**Kick-off: six-rotor search-radar drone**

Rescue teams need to find people buried in collapsed buildings without walking on the rubble. We will build a six-rotor drone that carries a life-detection radar and a camera over the site. Buyers are fire services and civil-protection units, who carry it in a vehicle and set it up themselves. Plan for 200 a year.

**Flight**
- Payload 5 kg in all, radar and camera included. Its mounting must stand 3 g.
- Hover for 0.3 h with radar and camera on one set of batteries.
- Take-off mass with full payload under 25 kg, the limit of our operating class.
- Fly from a clear patch 2 × 2 m.
- Survive a level landing at 1 m/s with full payload, undamaged.
- Hold its heading over steel wreckage, where a compass is useless.

**Handling**
- No packed item larger than 800 × 700 × 550 mm, to suit vehicle lockers.
- One person makes it ready in ten minutes without tools. It must not be possible to put it together so that it flies wrongly.
- One action by hand must cut all drive power.

**Environment**
- Outdoors, -10 to +40 °C, in rain.

**Given equipment**
- Radar transceiver: 150 × 84 × 13 mm, 420 g, 12 V, 20 W. Its antennas need a view of the ground with no metal in the way.
- Gimbal camera: 400 g, 12 V, 10 W. It must see straight down.
- Customers already own lithium packs of 22.2 V and 16 Ah, 180 × 74 × 65 mm, 1.9 kg each, and the chargers for them. Use these.

**Cost**
- Build cost at most €7,000, without radar transceiver, camera and batteries. Rescue budgets are tight, so spend on weight saving only where the flight targets need it.

Layout, materials, processes and suppliers are open.

---

### What the rotors must lift

My mass budget with radar and camera is 14.8 kg. A metal structure could bring that to about 16.5 kg, an estimate still to be weighed, so I size hover for 27 N a rotor: 6 × 27 / 9.81 = 16.5 kg. With the full payload I allow 32 N a rotor, or 19.6 kg. Peak thrust of 54 N gives 324 N, 1.7 times that weight.

The other load cases are 150 N on the payload mounting (5 kg at 3 g) and the landing at 1 m/s.

### Propellers as large as the patch allows

The rotors sit on a 600 mm radius, so neighbours are also 600 apart. Propellers of 21 inch (533 mm) leave 67 mm between tips and span 1,733 mm.

Hover takes 0.8 N m at 3,400 rpm: 6 × 0.8 × 356 = 1.7 kW at the shafts, and about 2 kW with losses and electronics. Two packs hold 2 × 22.2 × 16 = 710 Wh, enough for 0.355 h. An 18 inch propeller has 0.73 of the disc area and would need about 2.3 kW, which empties the packs at 0.3 h. A 25 inch one with the same tip gap spans 2.04 m and misses the patch.

The packs go in series. At 44.4 V, hover draws 45 A; in parallel it would be 90 A, with twice the current in every arm's leads.

### Direct drive, sunk in the pod

Each rotor needs 0.95 N m continuously at full payload and 1.6 N m at peak. A bought 6215 outrunner set of 130 rpm/V is rated at 1.1 N m. It gives 0.073 N m/A, so the peak takes 22 A, within the 40 A controller and its 30 A fuse. No gearbox is needed.

The stator sits on a turned base, and the magnet ring hangs from a turned bell. Two 688 bearings carry an 8 mm stainless shaft. The lower one is fixed and takes the thrust; the upper one slides on a 25 N wave washer. The pod is milled from 6061. Its controller lies on the lid, which takes its heat.

On four screws alone, propellers of either hand would fit every motor, either way up. Each bell therefore has two 2 mm pins, 15° off the middle between the screws. They stand 16 mm apart on anticlockwise motors and 24 mm apart on clockwise ones. With its screw holes in line, a wrong or upturned propeller rides 4 mm high on the pins, and the screws reach only 3.6 mm past hub and cap. With the cap left out they would reach 5.5 mm and hold it by 1.5 mm of thread, so each cap has yet to be bonded to its propeller.

### Arms that come off

Assembled, the aircraft is far too wide for a locker, so the arms must fold or come off. Folded down, an arm reaches 409 mm below a hinge that is only 339 mm above the ground. Folded sideways, it passes its neighbour's hinge, 231 mm away. I let them plug in.

A 33 mm spigot slides 68 mm into a socket, and a blind-mate connector joins power and signal. Two spring buttons latch it, and both must be pressed to draw it, so one knock can't release an arm. A key sits 30° to one side on clockwise arms and 30° to the other on anticlockwise ones, so neither enters the other's socket. The two red arms mark the nose. With connectors set like the others', they would also lock into black arms' sockets of their hand, so theirs are turned 60° in arm and socket. A red arm in a black one's place, or a black arm in a red one's, stops on its connector's pins 8.5 mm short and can't latch.

At peak thrust the moment at the socket's mouth is 54 N × 0.369 m = 20 N m. The arm is 30 × 1 tube. At the sleeve's end it sees 16.7 N m, or 26 MPa. Carbon tube would save about 30 g an arm, but no flight target needs that, so the cost aim decides for 6061.

### Two plates make the hub

About the middle of its socket's screws, an arm puts in 54 N × 0.476 m = 25.7 N m. One 3 mm plate would bend over the 36 mm socket root at some 460 MPa. Two plates 42 mm apart turn the moment into a 610 N push and pull, shared by four M3 screws at each plate. The plates are laser-cut 7075, 3.04 mm thick. The packs stand on the lower one, in a well through the upper.

### Legs that spring

I estimate that a leg gives 12 mm at 690 N, or 57 N/mm. Four legs under 19.6 kg at 1 m/s, with the rotors still carrying the weight, give 9 mm and take 530 N each. From skid to socket mouth is 171 mm: 91 N m, or 730 MPa in 14 × 1 tube. Aluminium of that size would yield, so the legs are 42CrMo4, bent soft, then hardened. The radar hangs 22 mm above the ground. The legs take 9 mm of that and its cushions up to 11 mm, which leaves 2 mm before hanger and hub bend. That is too little to call clear: their bending has to be worked out, and a shorter bail would lift the case.

Each leg socket passes about 100 N m into the hub. A pillar over its outer screws, bolted through both plates, lets the upper plate share it. Glass-filled nylon tees join legs to aluminium skids.

### Radar below, metal out of its view

The antenna panel faces down through the floor of an ASA case. The case is moulded, because it needs screw wells, posts and a gasket groove. The canopy and belly are larger and have none of these, so they are vacuum formed: at 200 a year, that saves two big moulds.

A sealed plastic case would trap the transceiver's 20 W. An aluminium bracket therefore reaches through the lid onto a gap pad. Over 80 × 30 mm and 1.9 mm the pad costs 5 K. The bracket stands in open air, but well inside the rotors' inner tips at radius 333 mm, so its cooling is to be tested.

The case hangs from a bent bail, a tray, four silicone cushions and a bent cradle of the legs' hardened steel. The cushions give 22 N/mm together; under about 1.5 kg that is 19 Hz, against 57 Hz from the rotors. The post heads are wider than the plate's holes, so the load stays on if the rubber fails.

The camera hangs behind the radar on softer dampers, below 20 Hz. It is bought complete, with 0.1 N m on each axis.

### Heading, power and wiring

Two satellite antennas on masts, 396 mm apart, give heading without a compass.

The packs' series link runs through a plug with a pull ring under the tail, and pulling it cuts all drive power. A board under the hub fuses the feed to each speed controller and converter. Arm leads run inside the tubes. Radar and camera each have one cable with a plug outside the belly.

### Building and servicing

1. Sockets, leg sockets and boards go on the lower plate, then pillars and upper plate.
2. The board's leads are connected while the underside is open. The belly slides up over those that go outside.
3. Legs, radar, camera and masts follow, then arms, packs, canopy and propellers. The isolating plug goes in last.

For a pack change, two quarter-turn studs free the canopy, which lifts and slides out forward under the antennas. Three screws open a pod to reach its controller.

### Check against the brief

- **Payload 5 kg at 3 g:** strength met by calculation for a downward pull. The cradle is worst, at about 80 MPa beside its bolt holes, and its hardened steel yields at some 900. Sideways, 3 g is to be tested. Radar and camera weigh about 2 kg. The other 3 kg bolts under the hanger's tray with four M4 screws, 24 × 92 mm apart, on 8 mm spacers that clear the ends of the cushions' bolts. The cushions then carry 4.6 kg, and at 3 g they give 4.6 × 9.81 × 3 / 22 = 6.2 mm of their 11. Whether they keep their rate that far is to be tested.
- **Hover 0.3 h:** met at 2 kW in mild weather, with 15% of the charge left. Cold packs give less, so -10 °C is to be tested. At full payload, expect about 13 minutes with a fifth in reserve.
- **Under 25 kg:** met by estimate, at 19.6 kg; to be confirmed on the scales.
- **2 × 2 m patch:** met, 1,733 mm over the tips.
- **Landing at 1 m/s:** not yet shown, for legs or hanger. In a level landing the legs see 730 MPa, against a yield of about 900. But their tube alone gives only some 8 mm of the estimated 12, so a stiff hub would raise the load to 650 N and the stress to about 900. The hub's give and the leg joints have to be worked out, and a harder temper or thicker tube chosen if need be. One leg alone would bend; it is bolted in and can be replaced. Four times 530 N stops the aircraft at 11 g. With gravity the cradle feels 12 g, and 4.6 kg on it then gives 80 × 12/3 × 4.6/5 = 294 MPa. 6061-T6 may yield at 240, so the cradle is of hardened 42CrMo4, which costs some 140 g. The cushions would need 4.6 × 9.81 × 12 / 22 = 25 mm for that load but are 11 mm high, so they bottom and the blow is harder still. The whole hanger has to be worked out for that blow.
- **Heading over steel:** to be tested.
- **Packed size:** met. The body is 600 × 576 × 455 mm; an arm with its blades turned along it is 716 mm long.
- **Ready in ten minutes:** to be timed. Arms, packs, canopy and plug need no tools.
- **Wrong assembly:** met for arms, but for propellers only once their caps are bonded on. An arm locks only into a socket for its own direction of rotation, and a red one only at the nose. A propeller of the wrong hand, or upside down, can't be screwed on with its cap in place. The pins add a bell to stock.
- **Power cut by one action:** met, one pull on the ring opens the packs' series link.
- **Rain and -10 to +40 °C:** to be tested. The motors are open and rely on shielded bearings, varnish and drains.
- **Radar view:** met, only the ASA floor lies below the antennas. The tips of the panel's four screws stand outside them, at the corners.
- **Camera straight down:** met, it tilts to 110° below level and nothing hangs beneath it. Looking level and forward, it has the bail's tubes about 20° to either side.
- **Customers' packs:** met for size, two lie side by side in a well of 190 × 156 mm. Customers must still be asked whether their packs can give 135 A at peak and carry plugs that fit our sockets.
- **€7,000:** not costed, which has to be done before release. Aluminium in place of carbon and formed shells serve it.

One more weak spot: I estimate the camera bracket's own frequency at 99 Hz. That lies between top rotor speed (80 Hz) and blade passing in hover (113 Hz), but blade passing crosses it near 2,970 rpm. This needs a test and, if the bracket shakes there, flanged edges that lift its frequency well above 160 Hz, blade passing at top speed.

The model that follows doesn't yet have caps bonded to their propellers, or a hanger that is worked out for a landing with full payload. Both hold up its release, as do the costing and the open sums on the legs and the radar's ground clearance.

design.py (build123d, millimetres) builds the pieces and their assembly, and ends with product, the parts list, where each made piece names the folder of its shop programs. Its other words: bodies: what moves as one, the first standing still; joins: how the copies of a body hold; joints: a tree, each at 0 in the pose drawn; stops: copies that meet at the end of a range; cables: drawn only; order: each copy with the way it comes from, and how far; show: about six seconds of the product at work; yearly: how many are made in a year; spec: the ratings, loads, sizes and flows of such a product; drives: what moves each axis; tools: tool points with their payload; balances: it walks, flies, swims or balances; tolerances: datums, sizes and fits that matter, by piece. Part 1 of 4:

FILE: design.py
"""Six-rotor drone with an underslung search radar. The nose, between the red arms, points to -y."""
import functools
import math
from bisect import bisect

from build123d import *


# ---------------------------------------------------------------- layout
ARMS, ARM_STEP = 6, 60
ROTOR_R = 600
DIHEDRAL = 4
ARM_Z = 323  # where the arms' axes meet
PROP_PARK = -3
RED_ARMS, BLACK_ARMS = (4, 5), (0, 1, 2, 3)
CCW_ARMS, CW_ARMS = (1, 3, 5), (0, 2, 4)  # neighbours turn opposite ways, so three propellers are mirrored
MAST_ARMS = (0, 3)
SIN, COS, TAN = (f(math.radians(DIHEDRAL)) for f in (math.sin, math.cos, math.tan))
PITCH = {3: 0.5, 4: 0.7, 5: 0.8, 6: 1.0, 12: 1.0}
CLEAR = {3: 3.4, 4: 4.5, 6: 6.6}
RUN_OUT = 3  # pitches drilled past a blind thread


def corners(x, y, at=(0, 0)):
    return [(at[0] + i * x, at[1] + j * y) for i, j in ((1, 1), (-1, 1), (-1, -1), (1, -1))]


def polar(r, angle, across=0):
    a = math.radians(angle)
    return r * math.cos(a) - across * math.sin(a), r * math.sin(a) + across * math.cos(a)


def ring(r, count, start=0):
    return [polar(r, start + 360 / count * k) for k in range(count)]


# ---------------------------------------------------------------- hub: two plates with the arm sockets between them
PLATE_T, PLATE_R, PLATE_GAP = 3.04, 139, 42
DECK_Z = 311
BELOW_Z, UPPER_Z = DECK_Z - PLATE_T, DECK_Z + PLATE_GAP
TOP_Z = UPPER_Z + PLATE_T
SOCKET_HOLES = corners(8.5, 12.5, (123.5, 0))
SOCKET_SCREWS = [polar(r, ARM_STEP * k, y) for k in range(ARMS) for r, y in SOCKET_HOLES]
STANDOFF_D, STANDOFF_TAP, STANDOFFS = 7, 8, ring(133, ARMS, 30)
WIRE_DROP_R, GROMMET_HOLE, GROMMET_BORE = 99, 15, 12
NOSE_GROMMET, TAIL_GROMMET = (0, -86), (0, 88)
GROMMETS = [*ring(WIRE_DROP_R, ARMS), NOSE_GROMMET, TAIL_GROMMET]
DECK_WINDOWS, DECK_WINDOW = corners(62, 26) + [(0, 0)], (32, 38)
UPPER_WINDOWS, UPPER_WINDOW = [(0, -108), (0, 114)], (48, 20)
KEY_HOLE, SCREW_HOLE = 5, 12  # for a key to the power module, and for the cradle's screws
PACK, PACK_GAP, PAD_T = (180, 74, 65), 1, 3  # a 6S 16 Ah pack as sold
PACK_Y = (PACK[1] + PACK_GAP) / 2
PACK_WELL = (190, 156)
PAD, TRAY_SHEET, TRAY_BEND, TRAY_W, TRAY_END = (130, 124), 1.5, 3, 142, 46  # foam pad and battery tray
PACK_PLAY, TRAY_LIP, TRAY_FLARE = 2, 8, 25  # foam takes up the play at each end, and flared lips lead the packs in
END_PAD, END_PAD_Z = (134, 32), 9
TRAY_X = PACK[0] / 2 + PACK_PLAY
STRAP_X, STRAP_W, STRAP_T, STRAP_SLOT = 22, 16, 1.2, 3
STRAP_Y = PACK_Y + PACK[1] / 2 + STRAP_T / 2
INLET, INLET_SCREW, INLET_FLANGE, INLET_POLES, INLET_PLAY = (26, 12), 17, 2.5, 6.5, 0.6  # two-pole panel socket with 7 mm contacts
INLETS, INLET_HOLES = [(24, 88), (-24, 88)], [(INLET_SCREW, 0), (-INLET_SCREW, 0)]
LINK_AT, LINK_HOLE = [(x - math.copysign(INLET_POLES, x), y) for x, y in INLETS], 7  # the packs' series link goes down to the isolating plug
POST_X, POST_H, BELLY_POST = 110, 30, 20  # the shells stand on posts
CATCHES, CATCH_NECK = [(POST_X, 0), (-POST_X, 0)], (8.4, 8)
CATCH_D, CATCH_HOLE, CATCH_L, CATCH_HEAD, CATCH_WING, CATCH_CLIP = 4.8, 5, 12, (10, 1.5), (3, 16, 7), (6.6, 0.5)  # quarter-turn fastener
SWITCH_AT, SWITCH_D, SWITCH_NECK, SWITCH_H = (32, -120), 7, 7, 15
CONTROLLER, CONTROLLER_Y, DAMPER_T = (44, 30, 16), -112, 3
RADIO = (56, 38, 9)
BOARD_T, BOARD_HOLE, BOARD_POST = 1.6, 3.2, 6
PDB_R, PDB_TAB, PDB_HOLES = 70, (38, 96), corners(36, 36)
PDB_Z = BELOW_Z - BOARD_POST  # its parts face down
PDB_POWER_R, PDB_POWER_Y, PDB_SIGNAL = 63, 4.5, (62, -14)
PDB_BATTERY = [(x + math.copysign(INLET_POLES, x), y) for x, y in INLETS]
PDB_PLUGS = {"controller": (0, -55), "backup": (-15, -44), "right receiver": (44, 10), "left receiver": (-44, 10), "radio": (0, -33), "radar": (44, -17), "camera": (0, 46)}
MODULE, MODULE_Y, MODULE_HOLES = (72, 32), 112, corners(32, 12)

# ---------------------------------------------------------------- shells: radius and height of the outer skin, from the seam to the pole
WALL, SEAM_Z, SEAM_GAP = 2, 334, 0.6
CANOPY_SEAT = TOP_Z + POST_H + WALL - SEAM_Z
BELLY_FLOOR = PDB_Z - BOARD_T - BELLY_POST
BELLY_SEAT = BELLY_FLOOR - WALL - SEAM_Z
CANOPY_ROWS = [(152, 0), (149, 14), (141, 29), (128, 43), (108, 59), (85, 71), (52, 82), (8, 87)]
BELLY_ROWS = [(152, 0), (151, -13), (147, -25), (138, -31), (123, -35), (100, -46), (80, -52), (56, BELLY_SEAT)]
COWL_END, COWL_R, COWL_ROOT, COWL_FLARE = 162, 27.5, 115, 8
BELLY_COWL_FLARE, COWL_LIP = 2, 8
VENT_X, VENT_Z, VENT_LEAN = 68, 59, 25  # foot of the louvred wall
TERRACE = [(86, 58), (90, CANOPY_SEAT), (160, CANOPY_SEAT)]
SCOOP_R = 3
VENT_SLOT_X, VENT_SLOT_W, VENT_SLOT_L = 62.5, 4.5, 84
GRILLE_L, GRILLE_H, GRILLE_END, GRILLE_T, GRILLE_FOOT = 136, 21, 3, 1.5, 2.5
FILTER_T = 1  # open-cell foam behind each grille
GRILLE_SLOTS, GRILLE_PITCH, GRILLE_SLOT, GRILLE_SLANT = 9, 10, (14, 3.5), 50
BELLY_SLOTS, BELLY_SLOT = [(110, 14), (-110, 14)], (28, 7)  # receivers' cables
BELLY_PORTS, BELLY_PORT_D = [PDB_PLUGS["radar"], PDB_PLUGS["camera"]], 12  # radar's and camera's cables
PAYLOAD_CABLE, BELLY_DRAINS, DRAIN_D = 4, [(0, -46), (-44, -17)], 4
LINK_PORT, LINK_PORT_Y, MAIN_CABLE = 9, 90.5, 5

# ---------------------------------------------------------------- arm; lengths run along its axis from the middle of the hub
SOCKET_AT, MOUTH_AT = 107, 232
SOCKET_L = MOUTH_AT - SOCKET_AT
ROOT_W, ROOT_END, ROOT_BAR = 36, 140, 56
PLUG_D, PLUG_L, PLUG_BORE, PLUG_PLAY = 33, 68, 27, 0.05
SOCKET_BORE, SOCKET_DEPTH = 28, 71.5
BAND_D = 42
SOCKET_OUTSIDE = [(ROOT_BAR / 2, 0), (ROOT_BAR / 2, 30), (23.5, 30), (23.5, 55), (BAND_D / 2, 78), (BAND_D / 2, 106), (19, SOCKET_L - 0.5), (18.5, SOCKET_L)]
SOCKET_INSIDE = [(PLUG_D / 2 + 0.8, SOCKET_L), (PLUG_D / 2, SOCKET_L - 1.4), (PLUG_D / 2, SOCKET_L - SOCKET_DEPTH), (SOCKET_BORE / 2, SOCKET_L - SOCKET_DEPTH), (SOCKET_BORE / 2, 0)]
SOCKET_TAP = 7
SEAL_AT = 158  # a ring on each socket cushions the cowls and wipes off rain
KEY_D, KEY_PRESS, KEY_L, KEY_AT, KEY_SLOT = 3, 0.03, 6, 10, (3.2, 13)  # the key enters 3 before the connector's pins do
KEY_TURN = 30  # key and slot lie to one side on the anticlockwise arms and to the other on the clockwise ones, so neither fits the other's socket
LATCH_AT, LATCH, LATCH_PRESS = 10, (12, 30), 0.02  # a double-ended spring plunger lies across the spigot
BUTTON_D, BUTTON_DOME, BUTTON_STROKE = 8, 2.2, 4.5  # its two buttons snap into the socket's sides, and both must be pressed to draw the arm
BUTTON_HOLE, BUTTON_SEAT, FINGER_D = 8.4, 18.3, 16
NOSE_TAPER = (1, 8)
ORING_AT, ORING_GROOVE = 20, (2, 30.6)
SLEEVE_D, SLEEVE_L, COLLAR_D, COLLAR_L = 36, 59, 40, 10
TUBE_D, TUBE_WALL, TUBE_L, TUBE_SEAT = 30, 1, 323, 4
BOND_D = TUBE_D + 0.2
SLEEVE_OUTSIDE = [(PLUG_D / 2 - NOSE_TAPER[0], -PLUG_L), ((PLUG_D - PLUG_PLAY) / 2, NOSE_TAPER[1] - PLUG_L), ((PLUG_D - PLUG_PLAY) / 2, 0), (SLEEVE_D / 2, 0),
                  (SLEEVE_D / 2, SLEEVE_L - COLLAR_L - 2), (COLLAR_D / 2, SLEEVE_L - COLLAR_L), (COLLAR_D / 2, SLEEVE_L - 1), (COLLAR_D / 2 - 1, SLEEVE_L)]
SLEEVE_INSIDE = [(BOND_D / 2 + 0.6, SLEEVE_L), (BOND_D / 2, SLEEVE_L - 0.6), (BOND_D / 2, TUBE_SEAT), (PLUG_BORE / 2, TUBE_SEAT), (PLUG_BORE / 2, -PLUG_L)]
SLEEVE_BOLT = SLEEVE_L - COLLAR_L / 2
TUBE_AT = MOUTH_AT + TUBE_SEAT
TUBE_HOLES, CROSS_HOLE = (SLEEVE_BOLT - TUBE_SEAT, TUBE_L - 16), 3.2
CONNECTOR_FLANGE, CONNECTOR_L, PIN_L, PIN_FLOAT = (31, 1.5), 16, 9, 0.5
CONNECTOR_PINS = [(3, 5, 4), (3, -5, 4), (-5, 2, 1.5), (-5, -2, 1.5)]  # plus, minus, throttle and its return
CLOCK_AT, CLOCK_HOLE = 11, 3.1  # behind each half's flange, a set screw's tip enters a pocket that holds and clocks it
CONNECTOR_TURN = 60  # the red arms' connectors are turned, one to each side, so that they fit only at the nose; each half has a pocket for every position
RECEPTACLE_SCREW, PLUG_SCREW, CLOCK_SINK = 12, 5, 0.3
RECEPTACLE_SCREW_R, PLUG_SCREW_R = SOCKET_OUTSIDE[3][0] - CLOCK_SINK, PLUG_D / 2 - CLOCK_SINK

# ---------------------------------------------------------------- motor pod; its arm lies toward -x
POD_Z, POD_R, POD_H, POD_WALL, POD_EDGE = 336, 40, 52, 2, 2
POD_AXIS_Z = ARM_Z + ROTOR_R * TAN - POD_Z
POD_SEAT = ROTOR_R / COS - TUBE_AT - TUBE_L  # from the motor's axis to the tube's end
NECK_D, NECK_END, PAD_AT, PAD_W, PAD_BLEND, POD_STOCK_X = 38, 72, 42.5, 40, 9, -76
WEB_Z, WEB_T = 22, 3
BAY_R, LID_R, LID_T, BOSS_R, BOSS_BLEND = 36, 37.3, 1.9, 4.5, 6
LID_SCREWS, LID_TAP = ring(32.5, 3, 90), 7
WEB_VENTS, WEB_VENT_D = ring(28.5, 3, 30), 14
POD_WIRE_HOLES, POD_WIRE_D, POD_WIRE_END = [(8.5, 5), (8.5, -5)], 8, 33  # closed round the wires with silicone
ESC, ESC_SCREWS = (36, 52, 13), [(0, 18), (0, -18)]
SUPPLY_PLUG, PHASE_PLUG, ESC_SOCKET_Y, ESC_SOCKET_Z, ESC_TONGUE = (9, 14, 11), (9, 11, 7), 16, 1, 7  # keyed plugs in its two long sides
LID_VENTS, LID_VENT = [(30, 0), (-30, 0), (0, -31)], (18, 3)  # air and drain

# ---------------------------------------------------------------- 6215 outrunner; z = 0 on the pod's web
MOTOR_Z = POD_Z + WEB_Z + WEB_T
BEARING = (8, 16, 5)  # 688
PILOT_D, PILOT_H, BASE_H = 22, 2, 23
STATOR_D, STATOR_BORE, STATOR_Z, STATOR_H, SLOTS, POLES, AIR_GAP = 62, 40, 7.5, 15, 24, 28, 0.4
MOTOR_SCREWS, MOTOR_TAP, BASE_HOLES, BASE_HOLE_D = ring(15, 4, 45), 8, ring(14, 4), 8
BASE_OUTSIDE = [(PILOT_D / 2 - 0.5, -PILOT_H), (PILOT_D / 2 - 0.02, -PILOT_H + 0.5), (PILOT_D / 2 - 0.02, 0), (22, 0), (22, STATOR_Z),
                (STATOR_BORE / 2 - 0.02, STATOR_Z), (STATOR_BORE / 2 - 0.02, BASE_H - 0.5), (STATOR_BORE / 2 - 0.5, BASE_H)]
SEAT_R = (BEARING[1] - 0.012) / 2  # the low limit of a K7 seat: the lower bearing takes the thrust, and goes in with retaining compound
FLOAT_R = BEARING[1] / 2  # the low limit of an H7 seat: the upper bearing slides in it, on a wave washer that preloads both
WAVE, WAVES, WAVE_GAP, WAVE_SQUEEZE = (15.8, 12, 0.2), 3, 1.2, 0.3  # 2 high when free, and 25 N in its gap
FLOAT_Z = BASE_H - BEARING[2] - WAVE_GAP
BASE_INSIDE = [(FLOAT_R + 0.3, BASE_H), (FLOAT_R, BASE_H - 0.3), (FLOAT_R, FLOAT_Z), (7, FLOAT_Z), (7, BEARING[2] - PILOT_H),
               (SEAT_R, BEARING[2] - PILOT_H), (SEAT_R, 0.3 - PILOT_H), (SEAT_R + 0.3, -PILOT_H)]
BELL_D, RING_BORE, RING_Z, RING_TOP, PROP_SEAT = 70, 66.8, 6.5, 26.5, 33
BELL_TOP = [(BELL_D / 2, RING_TOP), (BELL_D / 2, 28.5), (33.5, 30), (17, 31), (15, PROP_SEAT), (4.3, PROP_SEAT)]
BELL_UNDER = [(4, PROP_SEAT - 0.3), (4, BASE_H + 0.4), (4.4, BASE_H), (5.2, BASE_H), (5.2, 24), (15, 24), (15, 28), (31.5, 28), (31.5, 24),
              (RING_BORE / 2 - 0.4, 24), (RING_BORE / 2 - 0.03, 24.4), (RING_BORE / 2 - 0.03, RING_TOP)]
BELL_VENTS, BELL_VENT_D = ring(23.5, 8, 22.5), 10
SHAFT_END, SHAFT_PRESS, SPIGOT_D, SPIGOT_H, SHAFT_TAP = 0.8 - PILOT_H, 0.03, 10, 4, 8  # the shaft ends short, so that its screw always clamps the inner rings
SHAFT_OUTSIDE = [(3.6, SHAFT_END), (3.995, SHAFT_END + 0.4), (3.995, BASE_H), (4 + SHAFT_PRESS / 2, BASE_H + 0.3), (4 + SHAFT_PRESS / 2, PROP_SEAT),
                 (SPIGOT_D / 2, PROP_SEAT), (SPIGOT_D / 2, PROP_SEAT + SPIGOT_H - 0.5), (SPIGOT_D / 2 - 0.5, PROP_SEAT + SPIGOT_H)]
RETAINER = (10.5, 4.2, 1.5)
SPACER = (RETAINER[0], BEARING[0] + 0.1, BASE_H + PILOT_H - 2 * BEARING[2])

# ---------------------------------------------------------------- 21 x 10 carbon propeller, bought in balanced pairs
# About 27 N at 3400 rpm and 0.8 N m in hover; 32 N and 0.95 N m with the full payload; 54 N at 4800 rpm and 1.6 N m at most.
# Six give twice the weight with radar and camera, and 1.7 times with the full payload.
PROP_R, HUB_D, HUB_T, HUB_BORE, PROP_SCREWS = 266.5, 30, 4.5, SPIGOT_D + 0.1, ring(10, 4, 45)
CAP_D, CAP_T = 28, 1.9
# Two pins in each bell, on one radius for anticlockwise rotors and on another for clockwise ones. With its cap in place, a wrong or upturned propeller rides on them, out of its screws' reach.
PROP_PIN, PROP_PIN_OUT, PROP_PIN_HOLE, PROP_PIN_TURN, PROP_PIN_R = (2, 8), 4, 2.4, 15, (8, 12)
BLADE_LAND = 0.8
BLADE_ROWS = [  # radius, leading edge, trailing edge, height of the leading edge, pitch angle, thickness
    (6, 12, -12, 0.6, 0, 4.1), (20, 12, -12, 0.6, 0, 4.1), (45, 14, -17, 3.2, 13, 4.6), (70, 16, -30, 4.8, 18, 4.6), (92, 17, -36, 5.4, 18.5, 4.3),
    (130, 16, -32, 5.4, 15.5, 3.7), (170, 14.5, -26, 5.2, 13, 3.1), (210, 13, -20, 5, 11.2, 2.5), (250, 11, -14, 4.8, 9.5, 1.9), (PROP_R, 3, -11, 3.6, 9, 1.5)]
BLADE_STATIONS = 27

# ---------------------------------------------------------------- landing gear
SKID_X, SKID_Z, SKID_L, SKID_D, SKID_WALL = 276, 11, 590, 16, 1
LEG_Y, LEG_D, LEG_WALL = 77, 14, 1  # hardened tube that springs back from a landing at 1.25 m/s with the full payload, 690 N and 12 mm a leg
LEG_FOOT_Z, KNEE_Z, KNEE_R, LEG_LEAN, HIP_Z, HIP_R, LEG_END_X = 22, 128, 125, 38, 290, 70, 74
LEG_PATH = [(0, 0), (0, KNEE_Z - LEG_FOOT_Z), (-(HIP_Z - KNEE_Z) * math.tan(math.radians(LEG_LEAN)), HIP_Z - LEG_FOOT_Z), (LEG_END_X - SKID_X, HIP_Z - LEG_FOOT_Z)]
TEE_L, TEE_D, STEM_D, STEM_H, TEE_PLAY, TEE_DRAFT, TEE_PAD, TEE_BOLT_Z = 60, 20.5, 19, 45, 0.15, 0.5, (8, 21), 28
TEE_BAND, TEE_GUSSET = (21.8, 6), (2.4, 23)  # a band at each end of the bar, and a web to each side of the stem
TEE_GATE = (6, 5)  # a pad underneath, where it is gated
BLOCK_X, BLOCK_L, BLOCK_W, BLOCK_FLANGE, BLOCK_BOSS, BLOCK_FLAT = 88, 34, 28, 8, 11, 10  # leg sockets
BLOCK_HOLES, BLOCK_TAP, BLOCK_BORE = corners(11.5, 9.5), 8, LEG_D + 0.1
BLOCK_H = BELOW_Z - HIP_Z
BLOCK_HALF = [(BLOCK_FLAT / 2, -BLOCK_BOSS), (BLOCK_BOSS, -BLOCK_FLAT / 2), (BLOCK_W / 2, BLOCK_H - BLOCK_FLANGE - 2), (BLOCK_W / 2, BLOCK_H)]
LEG_SCREWS = [p for at in corners(BLOCK_X, LEG_Y) for p in corners(*BLOCK_HOLES[0], at)]
# Over each socket's outer row of holes a pillar stands between the plates, bolted through, so that both plates take the leg's moment
PILLAR_W, PILLARS, PILLAR_HOLES = 9, corners(BLOCK_X, LEG_Y + BLOCK_HOLES[0][1]), [(x, 0) for x, _ in BLOCK_HOLES[:2]]
PILLAR_BOLTS = [(x + dx, y) for x, y in PILLARS for dx, _ in PILLAR_HOLES]
SHORT_LEG_SCREWS = [p for p in LEG_SCREWS if p not in PILLAR_BOLTS]
FOOT_GRIP, FOOT_BORE = 30, SKID_D - 0.4
FOOT_OUTSIDE = [(9.5, -FOOT_GRIP), (10, -12), (SKID_Z, -9), (SKID_Z, 1), (9.5, 4), (6, 5), (0, 5)]

# ---------------------------------------------------------------- antenna masts and side boxes; origin on the arm's axis
MAST_R = 198
MAST_Z = ARM_Z + MAST_R * TAN
CLAMP_L, CLAMP_R, CLAMP_TOP, CLAMP_TOP_W, CLAMP_FOOT, CLAMP_FOOT_W = 24, 25, 32, 24, 26, 44
LUG_Y, LUG_H, LUG_SCREW, SLIT, CLAMP_BLEND = 34.5, 14, 30, 1.6, 4.2  # the lug and its slit
CLAMP_PLAY, CLAMP_TAP = 0.06, 8
MAST_H, MAST_D, MAST_FOOT_D, MAST_FOOT_H, MAST_BORE, STUD, STUD_L, STUD_RELIEF = 53, 21, 24, 26, 7, 12, 8, (2, 10.5)  # hollow M12 x 1 studs, fitted with thread lock
COAX_HOLE, CABLE_SLEEVE = 4, (4.2, 2, 9)  # coaxial cables pass metal in silicone sleeves
MAST_PORT = 8  # height of the cable's exit
HEAD_R, HEAD_RIM, HEAD_STEP, HEAD_FLOOR = 43, 14, 3, 9
HEAD_UNDER = [(13, 0), (15, 4), (30, 7.5), (HEAD_R - 1, HEAD_RIM - 2), (HEAD_R, HEAD_RIM - 1), (HEAD_R, HEAD_RIM)]
HEAD_TOP = [(HEAD_R - WALL - 0.7, HEAD_RIM), (HEAD_R - WALL - 0.7, HEAD_RIM + HEAD_STEP), (HEAD_R - 4.2, HEAD_RIM + HEAD_STEP), (HEAD_R - 4.2, 13), (28, HEAD_FLOOR)]
RADOME_ROWS = [(HEAD_R, 0), (42.4, 4), (38, 10), (28, 15.5), (15, 18.3), (0, 19)]
PATCH = (48, 10)
BOX, BOX_R = (40, 52, 30), 4
BOX_SCREWS, BOX_WELL, BOX_NOTCH, BOX_NOTCH_W, BOX_NOTCH_SLOPE = [(0, 17), (0, -17)], 6.6, (10, 4), 5.5, 84
BOX_COAX, BOX_DRAIN, RECEIVER = (-15, 19), (-11, 17), (30, 22, 12)

# ---------------------------------------------------------------- payload hanger
HANG_Y = -23
CRADLE_D, CRADLE_WALL, CRADLE_X, CRADLE_KNEE_Z, CRADLE_Z, CRADLE_SLOPE, CRADLE_R, CRADLE_BOLT = 12, 3.5, 100, 272, 244, 32, 24, 18
CRADLE_FOOT = CRADLE_X - (CRADLE_KNEE_Z - CRADLE_Z) / math.tan(math.radians(CRADLE_SLOPE))
CRADLE_PATH = [(CRADLE_X, BELOW_Z - CRADLE_Z), (CRADLE_X, CRADLE_KNEE_Z - CRADLE_Z), (CRADLE_FOOT, 0)]
MOUNT, MOUNT_CORNER, MOUNT_T, MOUNT_RIB = (74, 78), 9, 3, (56, 22, 3)
CHANNEL_DEPTH, CHANNEL_SINK = 2.5, 2  # each tube is wedged on the two edges of a channel, so that it can't roll
MOUNT_Z = CRADLE_Z - CRADLE_D / 2 + CHANNEL_SINK - MOUNT_RIB[2] - MOUNT_T
# The tray hangs on four posts, whose heads press soft cushions down onto the mount plate: 19 Hz with the radar, against 57 Hz of the rotors.
# The heads are wider than the plate's holes, so the payload stays on even without the rubber.
ISOLATOR, ISOLATOR_BULGE, ISOLATOR_WALL, ISOLATOR_NECK, ISOLATOR_COLLAR, ISOLATOR_SAG, ISOLATORS = (14, 12), 1.5, 2, 10, 2, 0.7, corners(28, 30)
DAMPER_POST, POST_HEAD = (6.5, 4.2), (14, 1.5)
TRAY_R, TRAY_FLOOR, TRAY_H, TRAY_WALL, TRAY_HOLE, TRAY_GAP = 54, 3, 9, 1.5, 50, 4
TRAY_Z = MOUNT_Z - TRAY_GAP - TRAY_FLOOR
PAYLOAD_HOLES = corners(12, 46)  # for other equipment under the tray; the screws' heads clear the mount plate's edge
END_TAP = 12
BAIL_D, BAIL_WALL, BAIL_X, BAIL_NECK, BAIL_SPLAY, BAIL_BOLT = 10, 2.5, 46, 20, 22, 30
BAIL_R = 22

# ---------------------------------------------------------------- radar case; z = 0 under its floor
RADAR_Z, CASE_WALL = 22, 2.5
TUB_FOOT, TUB_TOP, TUB_H, CASE_CUT, TUB_EDGE = (276, 184), (290, 198), 48, 11, 3
TUB_RECESS, TUB_RECESS_H, TUB_RECESS_DRAFT, TUB_BOLSTER = 1, 30, 3, 26  # each wall is sunk between the corners
GASKET_W, GASKET_T, GASKET_SEATED = 3, 3, 2  # closed-cell foam
BREATHER_AT, BREATHER_HOLE, BREATHER = (120, 0), 3, (10, 0.3)
LID_GAP, SKIRT_Z, LEDGE_Z = 0.6, 40, TUB_H + GASKET_SEATED
PLATEAU, PLATEAU_Z, LID_SHOULDER = (196, 100), 60, 10
CASE_SCREWS, COLUMN_Z = corners(122, 79) + [(0, 79), (0, -79)], 41
WELL_Z, SEAL_WASHER = COLUMN_Z - 3, (7, 3.2, 0.5)
PANEL, PANEL_Z, PANEL_SCREWS = (212, 128), 10, corners(100, 50)
PANEL_FEEDS, PANEL_PLUG = [(-60, 0), (0, 0), (60, 0)], 9  # each feed's coaxial plug lies beside its balun
SHIELD, SHIELD_T, SHIELD_FOOT, SHIELD_GAP = (180, 126, 31), 1.21, 16, 3.5
SHIELD_LIFT = 1
SHIELD_Z = PANEL_Z + BOARD_T
SEPTUM_X, SEPTUM_SCREWS, SEPTUM_HOLE = 30, [(0, 34), (0, -34)], 6  # two walls part the transmitting bow tie from the receiving ones
TRANSCEIVER, TRANSCEIVER_SCREWS = (150, 84, 13), corners(66, 34)
FEED_HOLES = [(x, -52) for x, _ in PANEL_FEEDS]
RADAR_SOCKET, SOCKET_HOLE = (86, 17), 12.2  # M12 connector
BRACKET, BRACKET_CORNER, BRACKET_SHEET, BRACKET_SCREWS = (192, 84), 9, 2.5, corners(84, 34)
BRACKET_SPINE, BRACKET_T = (128, 20), 9
HEAT_BOSS, HEAT_BOSS_R, HEAT_PLAY, GAP_PAD_T = (80, 30), 5, 0.5, 2.5
BAIL_Z = RADAR_Z + PLATEAU_Z + BRACKET_T - CHANNEL_SINK + BAIL_D / 2
BAIL_PATH = [(BAIL_X, TRAY_Z - BAIL_Z), (BAIL_X, TRAY_Z - BAIL_Z - BAIL_NECK), (BAIL_X + (TRAY_Z - BAIL_Z - BAIL_NECK) * math.tan(math.radians(BAIL_SPLAY)), 0)]

CAMERA_Y, CAMERA_Z, BALL_R = 180, 130, 31
PAN_Z, PAN_H, PAN_D = 190, 18, 40
HOOK_T, HOOK_R, HOOK_W, HOOK_START, HOOK_WEB, HOOK_BLEND = 3.42, 6, 40, 98, 128, 1.8
HOOK_SCREWS, GIMBAL_SCREWS, GIMBAL_PORT = corners(13, 4.5, (0, 107.5)), corners(11, 11), 12
# The gimbal hangs through the bracket's foot from a plate that rests on four damper balls: 17 Hz, against 57 Hz of the rotors.
# The plate is wider than the foot's opening, so the camera stays on even without the rubber.
GIMBAL_PLATE, GIMBAL_CORNER, GIMBAL_SWAY, GIMBAL_DAMPERS = 60, 8, 3, corners(22, 22)
DAMPER_BALL, DAMPER_WALL, DAMPER_NECK, DAMPER_COLLAR, DAMPER_SAG = (14, 10), 1.5, 7, (10, 1.5), 0.7
DAMPER_GAP = DAMPER_BALL[1] - DAMPER_SAG
LOOP_PLUG_Z = 250  # the isolating plug faces the tail from the bracket's web


# ================================================================ sketches and features that several pieces share
UP = (Align.CENTER, Align.CENTER, Align.MIN)
DOWN = (Align.CENTER, Align.CENTER, Align.MAX)


def section(points):
    """Half section of a round piece: radius and height."""
    with BuildSketch(Plane.XZ) as sketch:
        Polygon(*points, align=None)
    return sketch.sketch


def tapped_hole(size, depth):
    """A blind thread, with the tap drill's run-out under it."""
    Hole(size / 2, depth)
    Hole((size - PITCH[size]) / 2, depth + RUN_OUT * PITCH[size])


def holes(points, d):
    with Locations(*points):
        Circle(d / 2, mode=Mode.SUBTRACT)


def inset(rows, wall):
    """The rows of a dome's inner skin."""
    inner = []
    for k, (r, z) in enumerate(rows):
        (r0, z0), (r1, z1) = rows[max(k - 1, 0)], rows[min(k + 1, len(rows) - 1)]
        run, up = math.hypot(r1 - r0, z1 - z0), math.copysign(1, rows[-1][1])
        last = k == len(rows) - 1
        inner.append((r - wall, z) if k == 0 else (r, z - up * wall) if last else (r - wall * abs(z1 - z0) / run, z - up * wall * abs(r1 - r0) / run))
    return inner


def dome_section(rows, skirt=0, draft=3):
    """Half section under a smooth curve through the rows; skirt carries it on past the rim."""
    up, lean = math.copysign(1, rows[-1][1]), math.tan(math.radians(draft))
    foot = [(rows[0][0] + skirt * lean, -up * skirt)] * bool(skirt)
    pole = [(0, rows[-1][1])] * bool(rows[-1][0])
    with BuildSketch(Plane.XZ) as sketch:
        with BuildLine():
            Spline(*rows, tangents=((-lean, up), (-1, 0)), tangent_scalars=(1, 1))
            Polyline(rows[-1], *pole, (0, -up * skirt), *foot, rows[0])
        make_face()
    return sketch.sketch


def bent_path(points, radii):
    """Centre line of a bent tube in the xz plane."""
    with BuildLine(Plane.XZ) as line:
        FilletPolyline(*points, radius=list(radii))
    return line.wire()


def tube_section(path, d, wall):
    with BuildSketch(Plane(path @ 0, z_dir=path % 0)) as sketch:
        Circle(d / 2)
        Circle(d / 2 - wall, mode=Mode.SUBTRACT)
    return sketch.sketch


def both_sides(half):
    return [*half, *[(-x, z) for x, z in reversed(half)]]


# ================================================================ hub
MODULE_SCREWS = corners(*MODULE_HOLES[0], (0, MODULE_Y))
DECK_TAPPED = [*PDB_HOLES, *HOOK_SCREWS, *MODULE_SCREWS]
INLET_SCREWS = [(x + dx, y) for x, y in INLETS for dx, _ in INLET_HOLES]
CRADLE_ENDS = [(CRADLE_X, HANG_Y), (-CRADLE_X, HANG_Y)]


def make_lower_plate():
    with BuildPart() as plate:
        with BuildSketch():
            Circle(PLATE_R)
            holes(SOCKET_SCREWS + STANDOFFS, CLEAR[3])
            holes(LEG_SCREWS, CLEAR[4])
            holes(CRADLE_ENDS, CLEAR[6])
            holes(DECK_TAPPED, 3)
            holes(GROMMETS, GROMMET_HOLE)
            holes([SWITCH_AT], SWITCH_D + 0.2)
            with Locations(*corners(STRAP_X, STRAP_Y)):
                RectangleRounded(STRAP_W + 0.6, STRAP_SLOT, 0.8, mode=Mode.SUBTRACT)
            with Locations(*INLETS):  # battery leads
                SlotOverall(INLET[0] - 2, INLET[1] - 2, mode=Mode.SUBTRACT)
            with Locations(*DECK_WINDOWS):
                RectangleRounded(*DECK_WINDOW, 6, mode=Mode.SUBTRACT)
        extrude(amount=PLATE_T)
    return plate.part


def make_upper_plate():
    with BuildPart() as plate:
        with BuildSketch():
            Circle(PLATE_R)
            RectangleRounded(*PACK_WELL, 4, mode=Mode.SUBTRACT)
            holes(SOCKET_SCREWS + STANDOFFS, CLEAR[3])
            holes(CATCHES + PILLAR_BOLTS, CLEAR[4])
            holes(INLET_SCREWS, 3)
            holes(MODULE_SCREWS, KEY_HOLE)
            with Locations((0, HANG_Y)):
                SlotCenterToCenter(2 * CRADLE_X, SCREW_HOLE, mode=Mode.SUBTRACT)
            with Locations(*INLETS):
                RectangleRounded(INLET[0] + INLET_PLAY, INLET[1] + INLET_PLAY, 0.8, mode=Mode.SUBTRACT)
            with Locations(*UPPER_WINDOWS):
                RectangleRounded(*UPPER_WINDOW, 6, mode=Mode.SUBTRACT)
        extrude(amount=PLATE_T)
    return plate.part


def make_standoff():
    with BuildPart() as post:
        Cylinder(STANDOFF_D / 2, PLATE_GAP, align=UP)
        chamfer(post.edges().filter_by(GeomType.CIRCLE), 0.3)
        with Locations((0, 0, 0), (0, 0, PLATE_GAP)):
            tapped_hole(3, STANDOFF_TAP)
    return post.part


def make_battery_pad():
    with BuildPart() as pad:
        with BuildSketch():
            RectangleRounded(*PAD, 8)
            with Locations(*PDB_HOLES):
                Circle(4, mode=Mode.SUBTRACT)
        extrude(amount=PAD_T)
    return pad.part


def bent_strip(plane, points, t, radius):
    """Section of sheet along a centre line, bent to an inner radius."""
    with BuildSketch(plane) as sketch:
        with BuildLine():
            FilletPolyline(*points, radius=radius + t / 2)
        trace(line_width=t)
    return sketch.sketch


def make_battery_tray():
    x = TRAY_X + TRAY_SHEET / 2
    up, out = polar(TRAY_LIP, TRAY_FLARE)
    with BuildPart() as tray:
        extrude(bent_strip(Plane.XZ, both_sides([(x + out, TRAY_END + up), (x, TRAY_END), (x, TRAY_SHEET / 2)]), TRAY_SHEET, TRAY_BEND), amount=TRAY_W / 2, both=True)
    return tray.part


def make_battery_end_pad():
    with BuildPart() as pad:
        with BuildSketch():
            RectangleRounded(*END_PAD, 4)
        extrude(amount=PAD_T)
    return pad.part


def arm_frame(at, k=0):
    """z runs outward along arm k, x points down."""
    return Rot(0, 0, ARM_STEP * k) * Pos(0, 0, ARM_Z) * Rot(0, 90 - DIHEDRAL, 0) * Pos(0, 0, at)


HUB_IN_SOCKET = arm_frame(SOCKET_AT).inverse()
ROOT_START = SOCKET_AT * COS - ROOT_BAR * SIN
RECEPTACLE_CLOCK = SOCKET_L - SOCKET_DEPTH - CLOCK_AT
SIDEWAYS = Rot(90, 0, 0), Rot(-90, 0, 0)


def make_arm_socket_ccw():
    with BuildPart() as socket:
        revolve(section(SOCKET_OUTSIDE + SOCKET_INSIDE), Axis.Z)
        with BuildSketch(Plane(HUB_IN_SOCKET * Plane.YZ.offset(ROOT_START).location)):  # the root's flats lie level between the plates
            with Locations((0, DECK_Z + PLATE_GAP / 2)):
                Rectangle(2 * ROOT_BAR, 2 * ROOT_BAR)
                Rectangle(ROOT_W, PLATE_GAP, mode=Mode.SUBTRACT)
        extrude(amount=ROOT_END - ROOT_START, mode=Mode.SUBTRACT)
        with Locations(*[HUB_IN_SOCKET * Pos(x, y, z) for x, y in SOCKET_HOLES for z in (DECK_Z, UPPER_Z)]):
            tapped_hole(3, SOCKET_TAP)
        with Locations(HUB_IN_SOCKET * Pos(POST_X, 0, UPPER_Z)):
            Hole(2, PLATE_GAP / 3)
        with Locations(Pos(0, 0, RECEPTACLE_CLOCK) * Rot(0, 90, 0)):  # the receptacle's set screw
            Cylinder(1.5, ROOT_BAR, align=UP, mode=Mode.SUBTRACT)
        with Locations((0, 0, SOCKET_L - LATCH_AT)), Locations(*SIDEWAYS):  # the buttons' holes, each in a dish for a fingertip
            Cylinder(BUTTON_HOLE / 2, ROOT_BAR, align=UP, mode=Mode.SUBTRACT)
            with Locations((0, 0, BUTTON_SEAT)):
                Cylinder(FINGER_D / 2, ROOT_BAR, align=UP, mode=Mode.SUBTRACT)
        with BuildSketch(Plane.YZ.rotated((0, 0, KEY_TURN))), Locations((0, SOCKET_L)):  # key slot
            SlotOverall(2 * KEY_SLOT[1], KEY_SLOT[0], rotation=90)
        extrude(amount=ROOT_BAR, mode=Mode.SUBTRACT)
    return socket.part


def make_arm_socket_cw():
    with BuildPart() as socket:
        add(make_arm_socket_ccw())
        mirror(about=Plane.XZ, mode=Mode.REPLACE)
    return socket.part


# ---------------------------------------------------------------- shells; z = 0 at the seam
def cowl_section(wall, flare, end):
    with BuildSketch() as sketch:
        Polygon((COWL_ROOT, 0), (end, 0), (end, COWL_R - wall), (COWL_END - COWL_LIP, COWL_R - wall), (COWL_ROOT, COWL_R + flare - wall), align=None)
    return sketch.sketch


def scoop_section(wall):
    lean = math.tan(math.radians(VENT_LEAN))
    foot = VENT_X - wall / math.cos(math.radians(VENT_LEAN)) + wall * lean
    line = [(foot - 50 * lean, VENT_Z - wall + 50), (foot, VENT_Z - wall), *[(x - wall / 2, z - wall) for x, z in TERRACE]]
    with BuildSketch(Plane.XZ) as sketch:
        Polygon(*line, (line[-1][0], line[0][1]), align=None)
        for point, radius in zip(line[1:4], (SCOOP_R + wall, SCOOP_R + WALL - wall, SCOOP_R + wall)):
            fillet(sketch.vertices().sort_by_distance(point)[0], radius)
        mirror(about=Plane.YZ)
    return sketch.sketch


def shell_form(rows, flare, wall, skirt, end):
    """A dome with a cowl over each arm socket."""
    up = math.copysign(1, rows[-1][1])
    with BuildPart() as cowl:
        revolve(cowl_section(wall, flare, end), Axis.X, 180 * up)
        if skirt:
            extrude(cowl.faces().filter_by(Plane.XY), amount=skirt, dir=(0, 0, -up))
    with BuildPart() as form:
        revolve(dome_section(inset(rows, wall) if wall else rows, skirt).rotate(Axis.Z, ARM_STEP / 2), Axis.Z)
        with PolarLocations(0, ARMS):
            add(cowl.part)
    return form.part


@functools.cache
def canopy_form(wall=0, skirt=0, end=COWL_END):
    with BuildPart() as form:
        add(shell_form(CANOPY_ROWS, COWL_FLARE, wall, skirt, end))
        extrude(scoop_section(wall), amount=COWL_END, both=True, mode=Mode.SUBTRACT)
    return form.part


def belly_form(wall=0, skirt=0, end=COWL_END):
    return shell_form(BELLY_ROWS, BELLY_COWL_FLARE, wall, skirt, end)


def canopy_openings():
    with BuildSketch() as sketch:
        with Locations((VENT_SLOT_X, 0), (-VENT_SLOT_X, 0)):
            SlotOverall(VENT_SLOT_L, VENT_SLOT_W, rotation=90)
        with Locations(*CATCHES):
            Circle(CATCH_HOLE / 2)
    return sketch.sketch


def belly_openings():
    with BuildSketch() as sketch:
        with Locations(*corners(BLOCK_X, LEG_Y)):
            RectangleRounded(BLOCK_L + 4, BLOCK_W + 4, 3.5)
        with Locations((0, (HOOK_START + HOOK_WEB) / 2)):
            RectangleRounded(HOOK_W + 4, HOOK_WEB - HOOK_START + 4, 3.5)
        with Locations(*[(x - math.copysign(2, x), y) for x, y in CRADLE_ENDS]):
            SlotOverall(CRADLE_D + 7, CRADLE_D + 3)
        with Locations(*BELLY_SLOTS):
            SlotOverall(*BELLY_SLOT)
        with Locations(*BELLY_PORTS, SWITCH_AT):
            Circle(BELLY_PORT_D / 2)
        with Locations(*PDB_HOLES, *BELLY_DRAINS):
            Circle(DRAIN_D / 2)
    return sketch.sketch


def make_canopy():
    with BuildPart() as canopy:
        add(canopy_form())
        add(canopy_form(WALL, 1, COWL_END + 1), mode=Mode.SUBTRACT)
        extrude(canopy_openings(), amount=CANOPY_ROWS[-1][1], mode=Mode.SUBTRACT)
    return canopy.part


def belly_port(x, y):
    """A place on the belly's sloping skin; z points inward."""
    r = math.hypot(x, y)
    (r0, z0), (r1, z1) = next(pair for pair in zip(BELLY_ROWS, BELLY_ROWS[1:]) if pair[1][0] <= r)
    slope = (z0 - z1) / (r0 - r1)
    return Pos(x, y, z1 + (r - r1) * slope) * Rot(0, 0, math.degrees(math.atan2(y, x))) * Rot(0, -math.degrees(math.atan(slope)), 0)


LINK_PORTS = [belly_port(x, LINK_PORT_Y) for x, _ in LINK_AT]


def make_belly():
    with BuildPart() as belly:
        add(belly_form())
        add(belly_form(WALL, 1, COWL_END + 1), mode=Mode.SUBTRACT)
        extrude(belly_openings(), amount=BELLY_ROWS[-1][1] - 1, mode=Mode.SUBTRACT)
        with Locations(*LINK_PORTS):
            Hole(LINK_PORT / 2, 3 * WALL)
        split(bisect_by=Plane.XY.offset(-SEAM_GAP), keep=Keep.BOTTOM)
    return belly.part


def vent_outline():
    half = GRILLE_L / 2
    with BuildSketch() as sketch:
        with BuildLine():
            Polyline((-half, GRILLE_END), (-half, 0), (half, 0), (half, GRILLE_END))
            ThreePointArc((half, GRILLE_END), (0, GRILLE_H), (-half, GRILLE_END))
        make_face()
    return sketch.sketch


def make_vent_filter():
    with BuildPart() as foam:
        extrude(vent_outline(), amount=FILTER_T, dir=(0, 0, 1))
    return foam.part


def make_grille():
    with BuildPart() as grille:
        with BuildSketch():
            add(vent_outline())
            with Locations((0, GRILLE_H / 2 - 2)), GridLocations(GRILLE_PITCH, 1, GRILLE_SLOTS, 1):
                SlotOverall(*GRILLE_SLOT, rotation=GRILLE_SLANT, mode=Mode.SUBTRACT)
        extrude(amount=GRILLE_T)
    return grille.part


# ================================================================ arm
def cross_bolt_hole(reach):
    """Clear on the near side (+z), tapped on the far one."""
    Cylinder(CROSS_HOLE / 2, reach, align=UP, mode=Mode.SUBTRACT)
    Cylinder(1.5, reach, align=DOWN, mode=Mode.SUBTRACT)


def groove(at, width, floor_d):
    return section([(floor_d / 2, at - width / 2), (PLUG_D, at - width / 2), (PLUG_D, at + width / 2), (floor_d / 2, at + width / 2)])


def make_sleeve_ccw():
    with BuildPart() as sleeve:
        revolve(section(SLEEVE_OUTSIDE + SLEEVE_INSIDE), Axis.Z)
        revolve(groove(-ORING_AT, *ORING_GROOVE), Axis.Z, mode=Mode.SUBTRACT)
        with Locations(Pos(0, 0, -LATCH_AT) * SIDEWAYS[0]):
            Hole((LATCH[0] - LATCH_PRESS) / 2, PLUG_D)
        with Locations(Pos(0, 0, -KEY_AT) * Rot(0, 0, KEY_TURN) * Rot(0, 90, 0)):
            Cylinder((KEY_D - KEY_PRESS) / 2, PLUG_D, align=UP, mode=Mode.SUBTRACT)
        with Locations(*[Pos(0, 0, z) * Rot(0, 90, 0) for z in (CLOCK_AT - PLUG_L, SLEEVE_BOLT)]):  # these screws' tips pin the connector and the tube
            Cylinder(1.5, COLLAR_D, align=UP, mode=Mode.SUBTRACT)
    return sleeve.part


def make_sleeve_cw():
    with BuildPart() as sleeve:
        add(make_sleeve_ccw())
        mirror(about=Plane.XZ, mode=Mode.REPLACE)
    return sleeve.part


def make_arm_tube():
    with BuildPart() as tube:
        with BuildSketch():
            Circle(TUBE_D / 2)
            Circle(TUBE_D / 2 - TUBE_WALL, mode=Mode.SUBTRACT)
        extrude(amount=TUBE_L)
        with Locations(*[Pos(0, 0, z) * Rot(0, 90, 0) for z in TUBE_HOLES]):
            Cylinder(CROSS_HOLE / 2, TUBE_D, align=UP, mode=Mode.SUBTRACT)
    return tube.part


# ---------------------------------------------------------------- pod
NECK = Pos(0, 0, POD_AXIS_Z) * Rot(0, 90 - DIHEDRAL, 0)  # z along the arm, outward; x down
POD_BOLT = POD_SEAT + TUBE_L - TUBE_HOLES[1]


def pod_outline():
    with BuildSketch() as sketch:
        Circle(POD_R)
        Rectangle(-POD_STOCK_X, PAD_W, align=(Align.MAX, Align.CENTER))
        fillet([v for v in sketch.vertices() if POD_STOCK_X + 1 < v.X < 0], PAD_BLEND)
    return sketch.sketch


def bay_outline():
    with BuildSketch() as sketch:
        Circle(BAY_R)
        with Locations(*LID_SCREWS):
            Circle(BOSS_R, mode=Mode.SUBTRACT)
        fillet([v for v in sketch.vertices() if any(math.dist((v.X, v.Y), p) < BOSS_R + 0.1 for p in LID_SCREWS) and math.hypot(v.X, v.Y) > BAY_R - 0.1], BOSS_BLEND)
    return sketch.sketch


@functools.cache
def make_pod():
    with BuildPart() as pod:
        extrude(pod_outline(), amount=POD_H)
        fillet([e for e in pod.edges().group_by(Axis.Z)[0] if e.center().X > POD_STOCK_X + 1], POD_EDGE)
        with BuildSketch(Plane(NECK).offset(-PAD_AT)):  # round neck
            Rectangle(2 * POD_H, 2 * POD_H)
            Circle(NECK_D / 2, mode=Mode.SUBTRACT)
        extrude(amount=-POD_H, mode=Mode.SUBTRACT)
        split(bisect_by=Plane(NECK).offset(-NECK_END), keep=Keep.TOP)
        with Locations(NECK * Pos(0, 0, -NECK_END)):
            Cylinder(BOND_D / 2, NECK_END - POD_SEAT, align=UP, mode=Mode.SUBTRACT)
            Cone(BOND_D / 2 + 0.5, BOND_D / 2, 0.5, align=UP, mode=Mode.SUBTRACT)
            with Locations(*POD_WIRE_HOLES):
                Cylinder(POD_WIRE_D / 2, NECK_END - POD_WIRE_END, align=UP, mode=Mode.SUBTRACT)
        with Locations(NECK * Pos(0, 0, -POD_BOLT) * Rot(0, 90, 0)):  # this screw's tip pins the tube
            Cylinder(1.5, NECK_D, align=UP, mode=Mode.SUBTRACT)
        with Locations((0, 0, WEB_Z + WEB_T)):  # the motor's well
            Cylinder(POD_R - POD_WALL, POD_H, align=UP, mode=Mode.SUBTRACT)
        extrude(bay_outline(), amount=WEB_Z, mode=Mode.SUBTRACT)
        Cylinder(LID_R + 0.2, LID_T, align=UP, mode=Mode.SUBTRACT)
        with BuildSketch(Plane.XY.offset(WEB_Z)):
            Circle(PILOT_D / 2)
            with Locations(*MOTOR_SCREWS):
                Circle(CLEAR[4] / 2)
            with Locations(*WEB_VENTS):
                Circle(WEB_VENT_D / 2)
        extrude(amount=WEB_T, mode=Mode.SUBTRACT)
        with Locations(*[(x, y, LID_T) for x, y in LID_SCREWS]):
            tapped_hole(3, LID_TAP)
    return pod.part


def make_pod_lid():
    with BuildPart() as lid:
        with BuildSketch():
            Circle(LID_R)
            holes(LID_SCREWS + ESC_SCREWS, CLEAR[3])
            for x, y in LID_VENTS:
                with Locations((x, y)):
                    SlotOverall(*LID_VENT, rotation=90 * bool(x), mode=Mode.SUBTRACT)
        extrude(amount=LID_T)
    return lid.part

# ---------------------------------------------------------------- motor
def make_motor_base():
    with BuildPart() as base:
        revolve(section(BASE_OUTSIDE + BASE_INSIDE), Axis.Z)
        with Locations(*MOTOR_SCREWS):
            tapped_hole(4, MOTOR_TAP)
        with Locations(*BASE_HOLES):
            Hole(BASE_HOLE_D / 2, BASE_H)
    return base.part


def prop_pins(side):
    """Places of a bell's two pins; side is 1 on anticlockwise rotors and -1 on clockwise ones."""
    return ring(PROP_PIN_R[0 if side > 0 else 1], 2, side * PROP_PIN_TURN)


def make_bell(side):
    with BuildPart() as bell:
        revolve(section(BELL_TOP + BELL_UNDER), Axis.Z)
        with Locations(*PROP_SCREWS):
            Hole(1.5, PROP_SEAT)
        with Locations(*[(x, y, PROP_SEAT) for x, y in prop_pins(side)]):
            Hole((PROP_PIN[0] - KEY_PRESS) / 2, PROP_PIN[1] - PROP_PIN_OUT)
        with Locations(*BELL_VENTS):
            Hole(BELL_VENT_D / 2, PROP_SEAT)
    return bell.part


def make_shaft():
    with BuildPart() as shaft:
        revolve(section([(0, SHAFT_END), *SHAFT_OUTSIDE, (0, PROP_SEAT + SPIGOT_H)]), Axis.Z)
        with Locations((0, 0, SHAFT_END)):
            tapped_hole(4, SHAFT_TAP)
    return shaft.part


def make_retainer():
    with BuildPart() as washer:
        Cylinder(RETAINER[0] / 2, RETAINER[2], align=UP)
        Hole(RETAINER[1] / 2)
    return washer.part


def make_bearing_spacer():
    with BuildPart() as spacer:
        Cylinder(SPACER[0] / 2, SPACER[2], align=UP)
        Hole(SPACER[1] / 2)
    return spacer.part


def make_stator():
    with BuildPart() as stator:
        with BuildSketch():
            Circle(STATOR_D / 2)
            Circle(STATOR_BORE / 2, mode=Mode.SUBTRACT)
            with PolarLocations(STATOR_D / 2, SLOTS, 180 / SLOTS):
                Rectangle(16, 1.4, mode=Mode.SUBTRACT)
        extrude(amount=STATOR_H)
        with Locations((0, 0, STATOR_H / 2)), PolarLocations(26.3, SLOTS):  # coils
            Box(6.4, 4.4, STATOR_H + 5)
    return stator.part


def make_magnet_ring():
    with BuildPart() as rotor:
        with BuildSketch():
            Circle(BELL_D / 2)
            Circle(RING_BORE / 2, mode=Mode.SUBTRACT)
        extrude(amount=RING_TOP - RING_Z)
        with Locations((0, 0, STATOR_Z - RING_Z)), PolarLocations(STATOR_D / 2 + AIR_GAP, POLES):
            Box(2.2, 6, STATOR_H, align=(Align.MIN, Align.CENTER, Align.MIN))
    return rotor.part


# ---------------------------------------------------------------- propeller
def blade_stations():
    """Evenly spaced rows on curves through BLADE_ROWS that never overshoot them."""
    radii = [row[0] for row in BLADE_ROWS]
    rates = [[(v - u) / (b[0] - a[0]) for u, v in zip(a, b)] for a, b in zip(BLADE_ROWS, BLADE_ROWS[1:])]
    slopes = [rates[0], *([2 * p * q / (p + q) if p * q > 0 else 0 for p, q in zip(a, b)] for a, b in zip(rates, rates[1:])), rates[-1]]
    rows = []
    for i in range(BLADE_STATIONS):
        r = radii[0] + (PROP_R - radii[0]) * i / (BLADE_STATIONS - 1)
        k = min(bisect(radii, r), len(radii) - 1) - 1
        h = radii[k + 1] - radii[k]
        t = (r - radii[k]) / h
        rows.append([(1 + 2 * t) * (1 - t) ** 2 * a + t * (1 - t) ** 2 * h * p + t * t * (3 - 2 * t) * b + t * t * (t - 1) * h * q
                     for a, b, p, q in zip(BLADE_ROWS[k], BLADE_ROWS[k + 1], slopes[k], slopes[k + 1])])
    return rows


def chord_point(row, share, above=0):
    _, lead, trail, height, angle, _ = row
    return lead + (trail - lead) * share, height - (lead - trail) * share * math.tan(math.radians(angle)) + above


def aerofoil(row):
    """Flat-bottomed section, thickest at a third of the chord."""
    land, hump = BLADE_LAND / 2, row[5] - BLADE_LAND
    back = [chord_point(row, share, land + hump * rise) for share, rise in ((0, 0), (0.08, 0.55), (0.2, 0.9), (0.35, 1), (0.55, 0.86), (0.78, 0.5), (1, 0))]
    with BuildSketch(Plane.YZ.offset(row[0])) as sketch:
        with BuildLine():
            Spline(*back)
            Polyline(back[-1], chord_point(row, 1, -land), chord_point(row, 0, -land), back[0])
        make_face()
    return sketch.sketch


@functools.cache
def make_propeller_ccw(pin_r=PROP_PIN_R[0]):
    with BuildPart() as blade:
        loft([aerofoil(row) for row in blade_stations()])
    with BuildPart() as propeller:
        Cylinder(HUB_D / 2, HUB_T, align=UP)
        with PolarLocations(0, 2):
            add(blade.part)
        Hole(HUB_BORE / 2, HUB_T)
        with Locations(*PROP_SCREWS):
            Hole(CLEAR[3] / 2, HUB_T)
        with Locations(*ring(pin_r, 2, PROP_PIN_TURN)):
            Hole(PROP_PIN_HOLE / 2, HUB_T)
    return propeller.part


def make_propeller_cw():
    with BuildPart() as propeller:
        add(make_propeller_ccw(PROP_PIN_R[1]))
        mirror(about=Plane.XZ, mode=Mode.REPLACE)
    return propeller.part


def make_propeller_cap():
    with BuildPart() as cap:
        with BuildSketch():
            Circle(CAP_D / 2)
            holes(PROP_SCREWS, CLEAR[3])
        extrude(amount=CAP_T)
    return cap.part


# ================================================================ landing gear
LEG_FOOT_HOLE = SKID_Z + TEE_BOLT_Z - LEG_FOOT_Z
LEG_HIP_HOLE, HIP_HOLE_D = BLOCK_X - LEG_END_X, 4.2


def make_leg():
    path = bent_path(LEG_PATH, (KNEE_R, HIP_R))
    with BuildPart() as leg:
        sweep(tube_section(path, LEG_D, LEG_WALL), path)
        with Locations(Pos(0, 0, LEG_FOOT_HOLE) * Rot(0, 90, 0)):
            Hole(CROSS_HOLE / 2, LEG_D)
        with Locations((LEG_PATH[-1][0] + LEG_HIP_HOLE, 0, LEG_PATH[-1][1])):
            Hole(HIP_HOLE_D / 2, LEG_D)
    return leg.part


def make_leg_socket():
    """z runs along the leg's top, y up."""
    with BuildPart() as block:
        with BuildSketch():
            Polygon(*both_sides(BLOCK_HALF), align=None)
        extrude(amount=BLOCK_L / 2, both=True)
        with Locations((0, 0, BLOCK_L / 2)):
            CounterSinkHole(BLOCK_BORE / 2, BLOCK_BORE / 2 + 0.5, BLOCK_L, 90)
        with Locations(*[Pos(y, BLOCK_H, x) * Rot(-90, 0, 0) for x, y in BLOCK_HOLES]):
            tapped_hole(4, BLOCK_TAP)
        with Locations(Rot(90, 0, 0)):
            Cylinder(HIP_HOLE_D / 2, BLOCK_H, align=UP, mode=Mode.SUBTRACT)
            Cylinder(2, BLOCK_H, align=DOWN, mode=Mode.SUBTRACT)
    return block.part


def make_leg_pillar():
    with BuildPart() as pillar:
        with BuildSketch():
            SlotCenterToCenter(math.dist(*PILLAR_HOLES), PILLAR_W)
            holes(PILLAR_HOLES, CLEAR[4])
        extrude(amount=PLATE_GAP)
    return pillar.part


def tee_core(d, length):
    Cone(d / 2 + TEE_PLAY / 2, d / 2 + TEE_PLAY / 2 + length * math.tan(math.radians(TEE_DRAFT)), length, align=UP, mode=Mode.SUBTRACT)


def make_tee():
    with BuildPart() as tee:
        Cylinder(TEE_D / 2, TEE_L, rotation=(90, 0, 0))
        with Locations(*[(0, s * (TEE_L - TEE_BAND[1]) / 2) for s in (1, -1)]):
            Cylinder(TEE_BAND[0] / 2, TEE_BAND[1], rotation=(90, 0, 0))
        Cylinder(STEM_D / 2, STEM_H, align=UP)
        with Locations((0, TEE_GATE[0])):
            Cylinder(TEE_GATE[1] / 2, TEE_BAND[0] / 2, align=DOWN)
        with BuildSketch(Plane.YZ):
            Polygon(*both_sides([(STEM_D / 2 - 1, TEE_GUSSET[1] + 1), (TEE_GUSSET[1], TEE_D / 2 - 1), (TEE_GUSSET[1], 0)]), align=None)
        extrude(amount=TEE_GUSSET[0] / 2, both=True)
        with BuildSketch(Plane.YZ):  # seats for the bolts
            with Locations((0, 0), (0, TEE_BOLT_Z)):
                Circle(TEE_PAD[0] / 2 + 0.3)
        extrude(amount=TEE_PAD[1] / 2, both=True, taper=1.5)
        with Locations(Rot(90, 0, 0), Rot(-90, 0, 0)):
            tee_core(SKID_D, TEE_L / 2)
        with Locations((0, 0, LEG_FOOT_Z - SKID_Z)):
            tee_core(LEG_D, STEM_H + SKID_Z - LEG_FOOT_Z)
        with Locations(*[Pos(0, 0, z) * Rot(0, 90, 0) for z in (0, TEE_BOLT_Z)]):
            Hole(CROSS_HOLE / 2, TEE_D)
    return tee.part


def make_skid():
    with BuildPart() as skid:
        with BuildSketch(Plane.XZ):
            Circle(SKID_D / 2)
            Circle(SKID_D / 2 - SKID_WALL, mode=Mode.SUBTRACT)
        extrude(amount=SKID_L / 2, both=True)
        with Locations(*[Pos(0, y, 0) * Rot(0, 90, 0) for y in (LEG_Y, -LEG_Y)]):
            Hole(CROSS_HOLE / 2, SKID_D)
    return skid.part


def make_skid_cap():
    with BuildPart() as cap:
        revolve(section([*FOOT_OUTSIDE, (0, 0), (FOOT_BORE / 2, 0), (FOOT_BORE / 2, 1 - FOOT_GRIP), (FOOT_BORE / 2 + 0.6, -FOOT_GRIP)]), Axis.Z)
    return cap.part
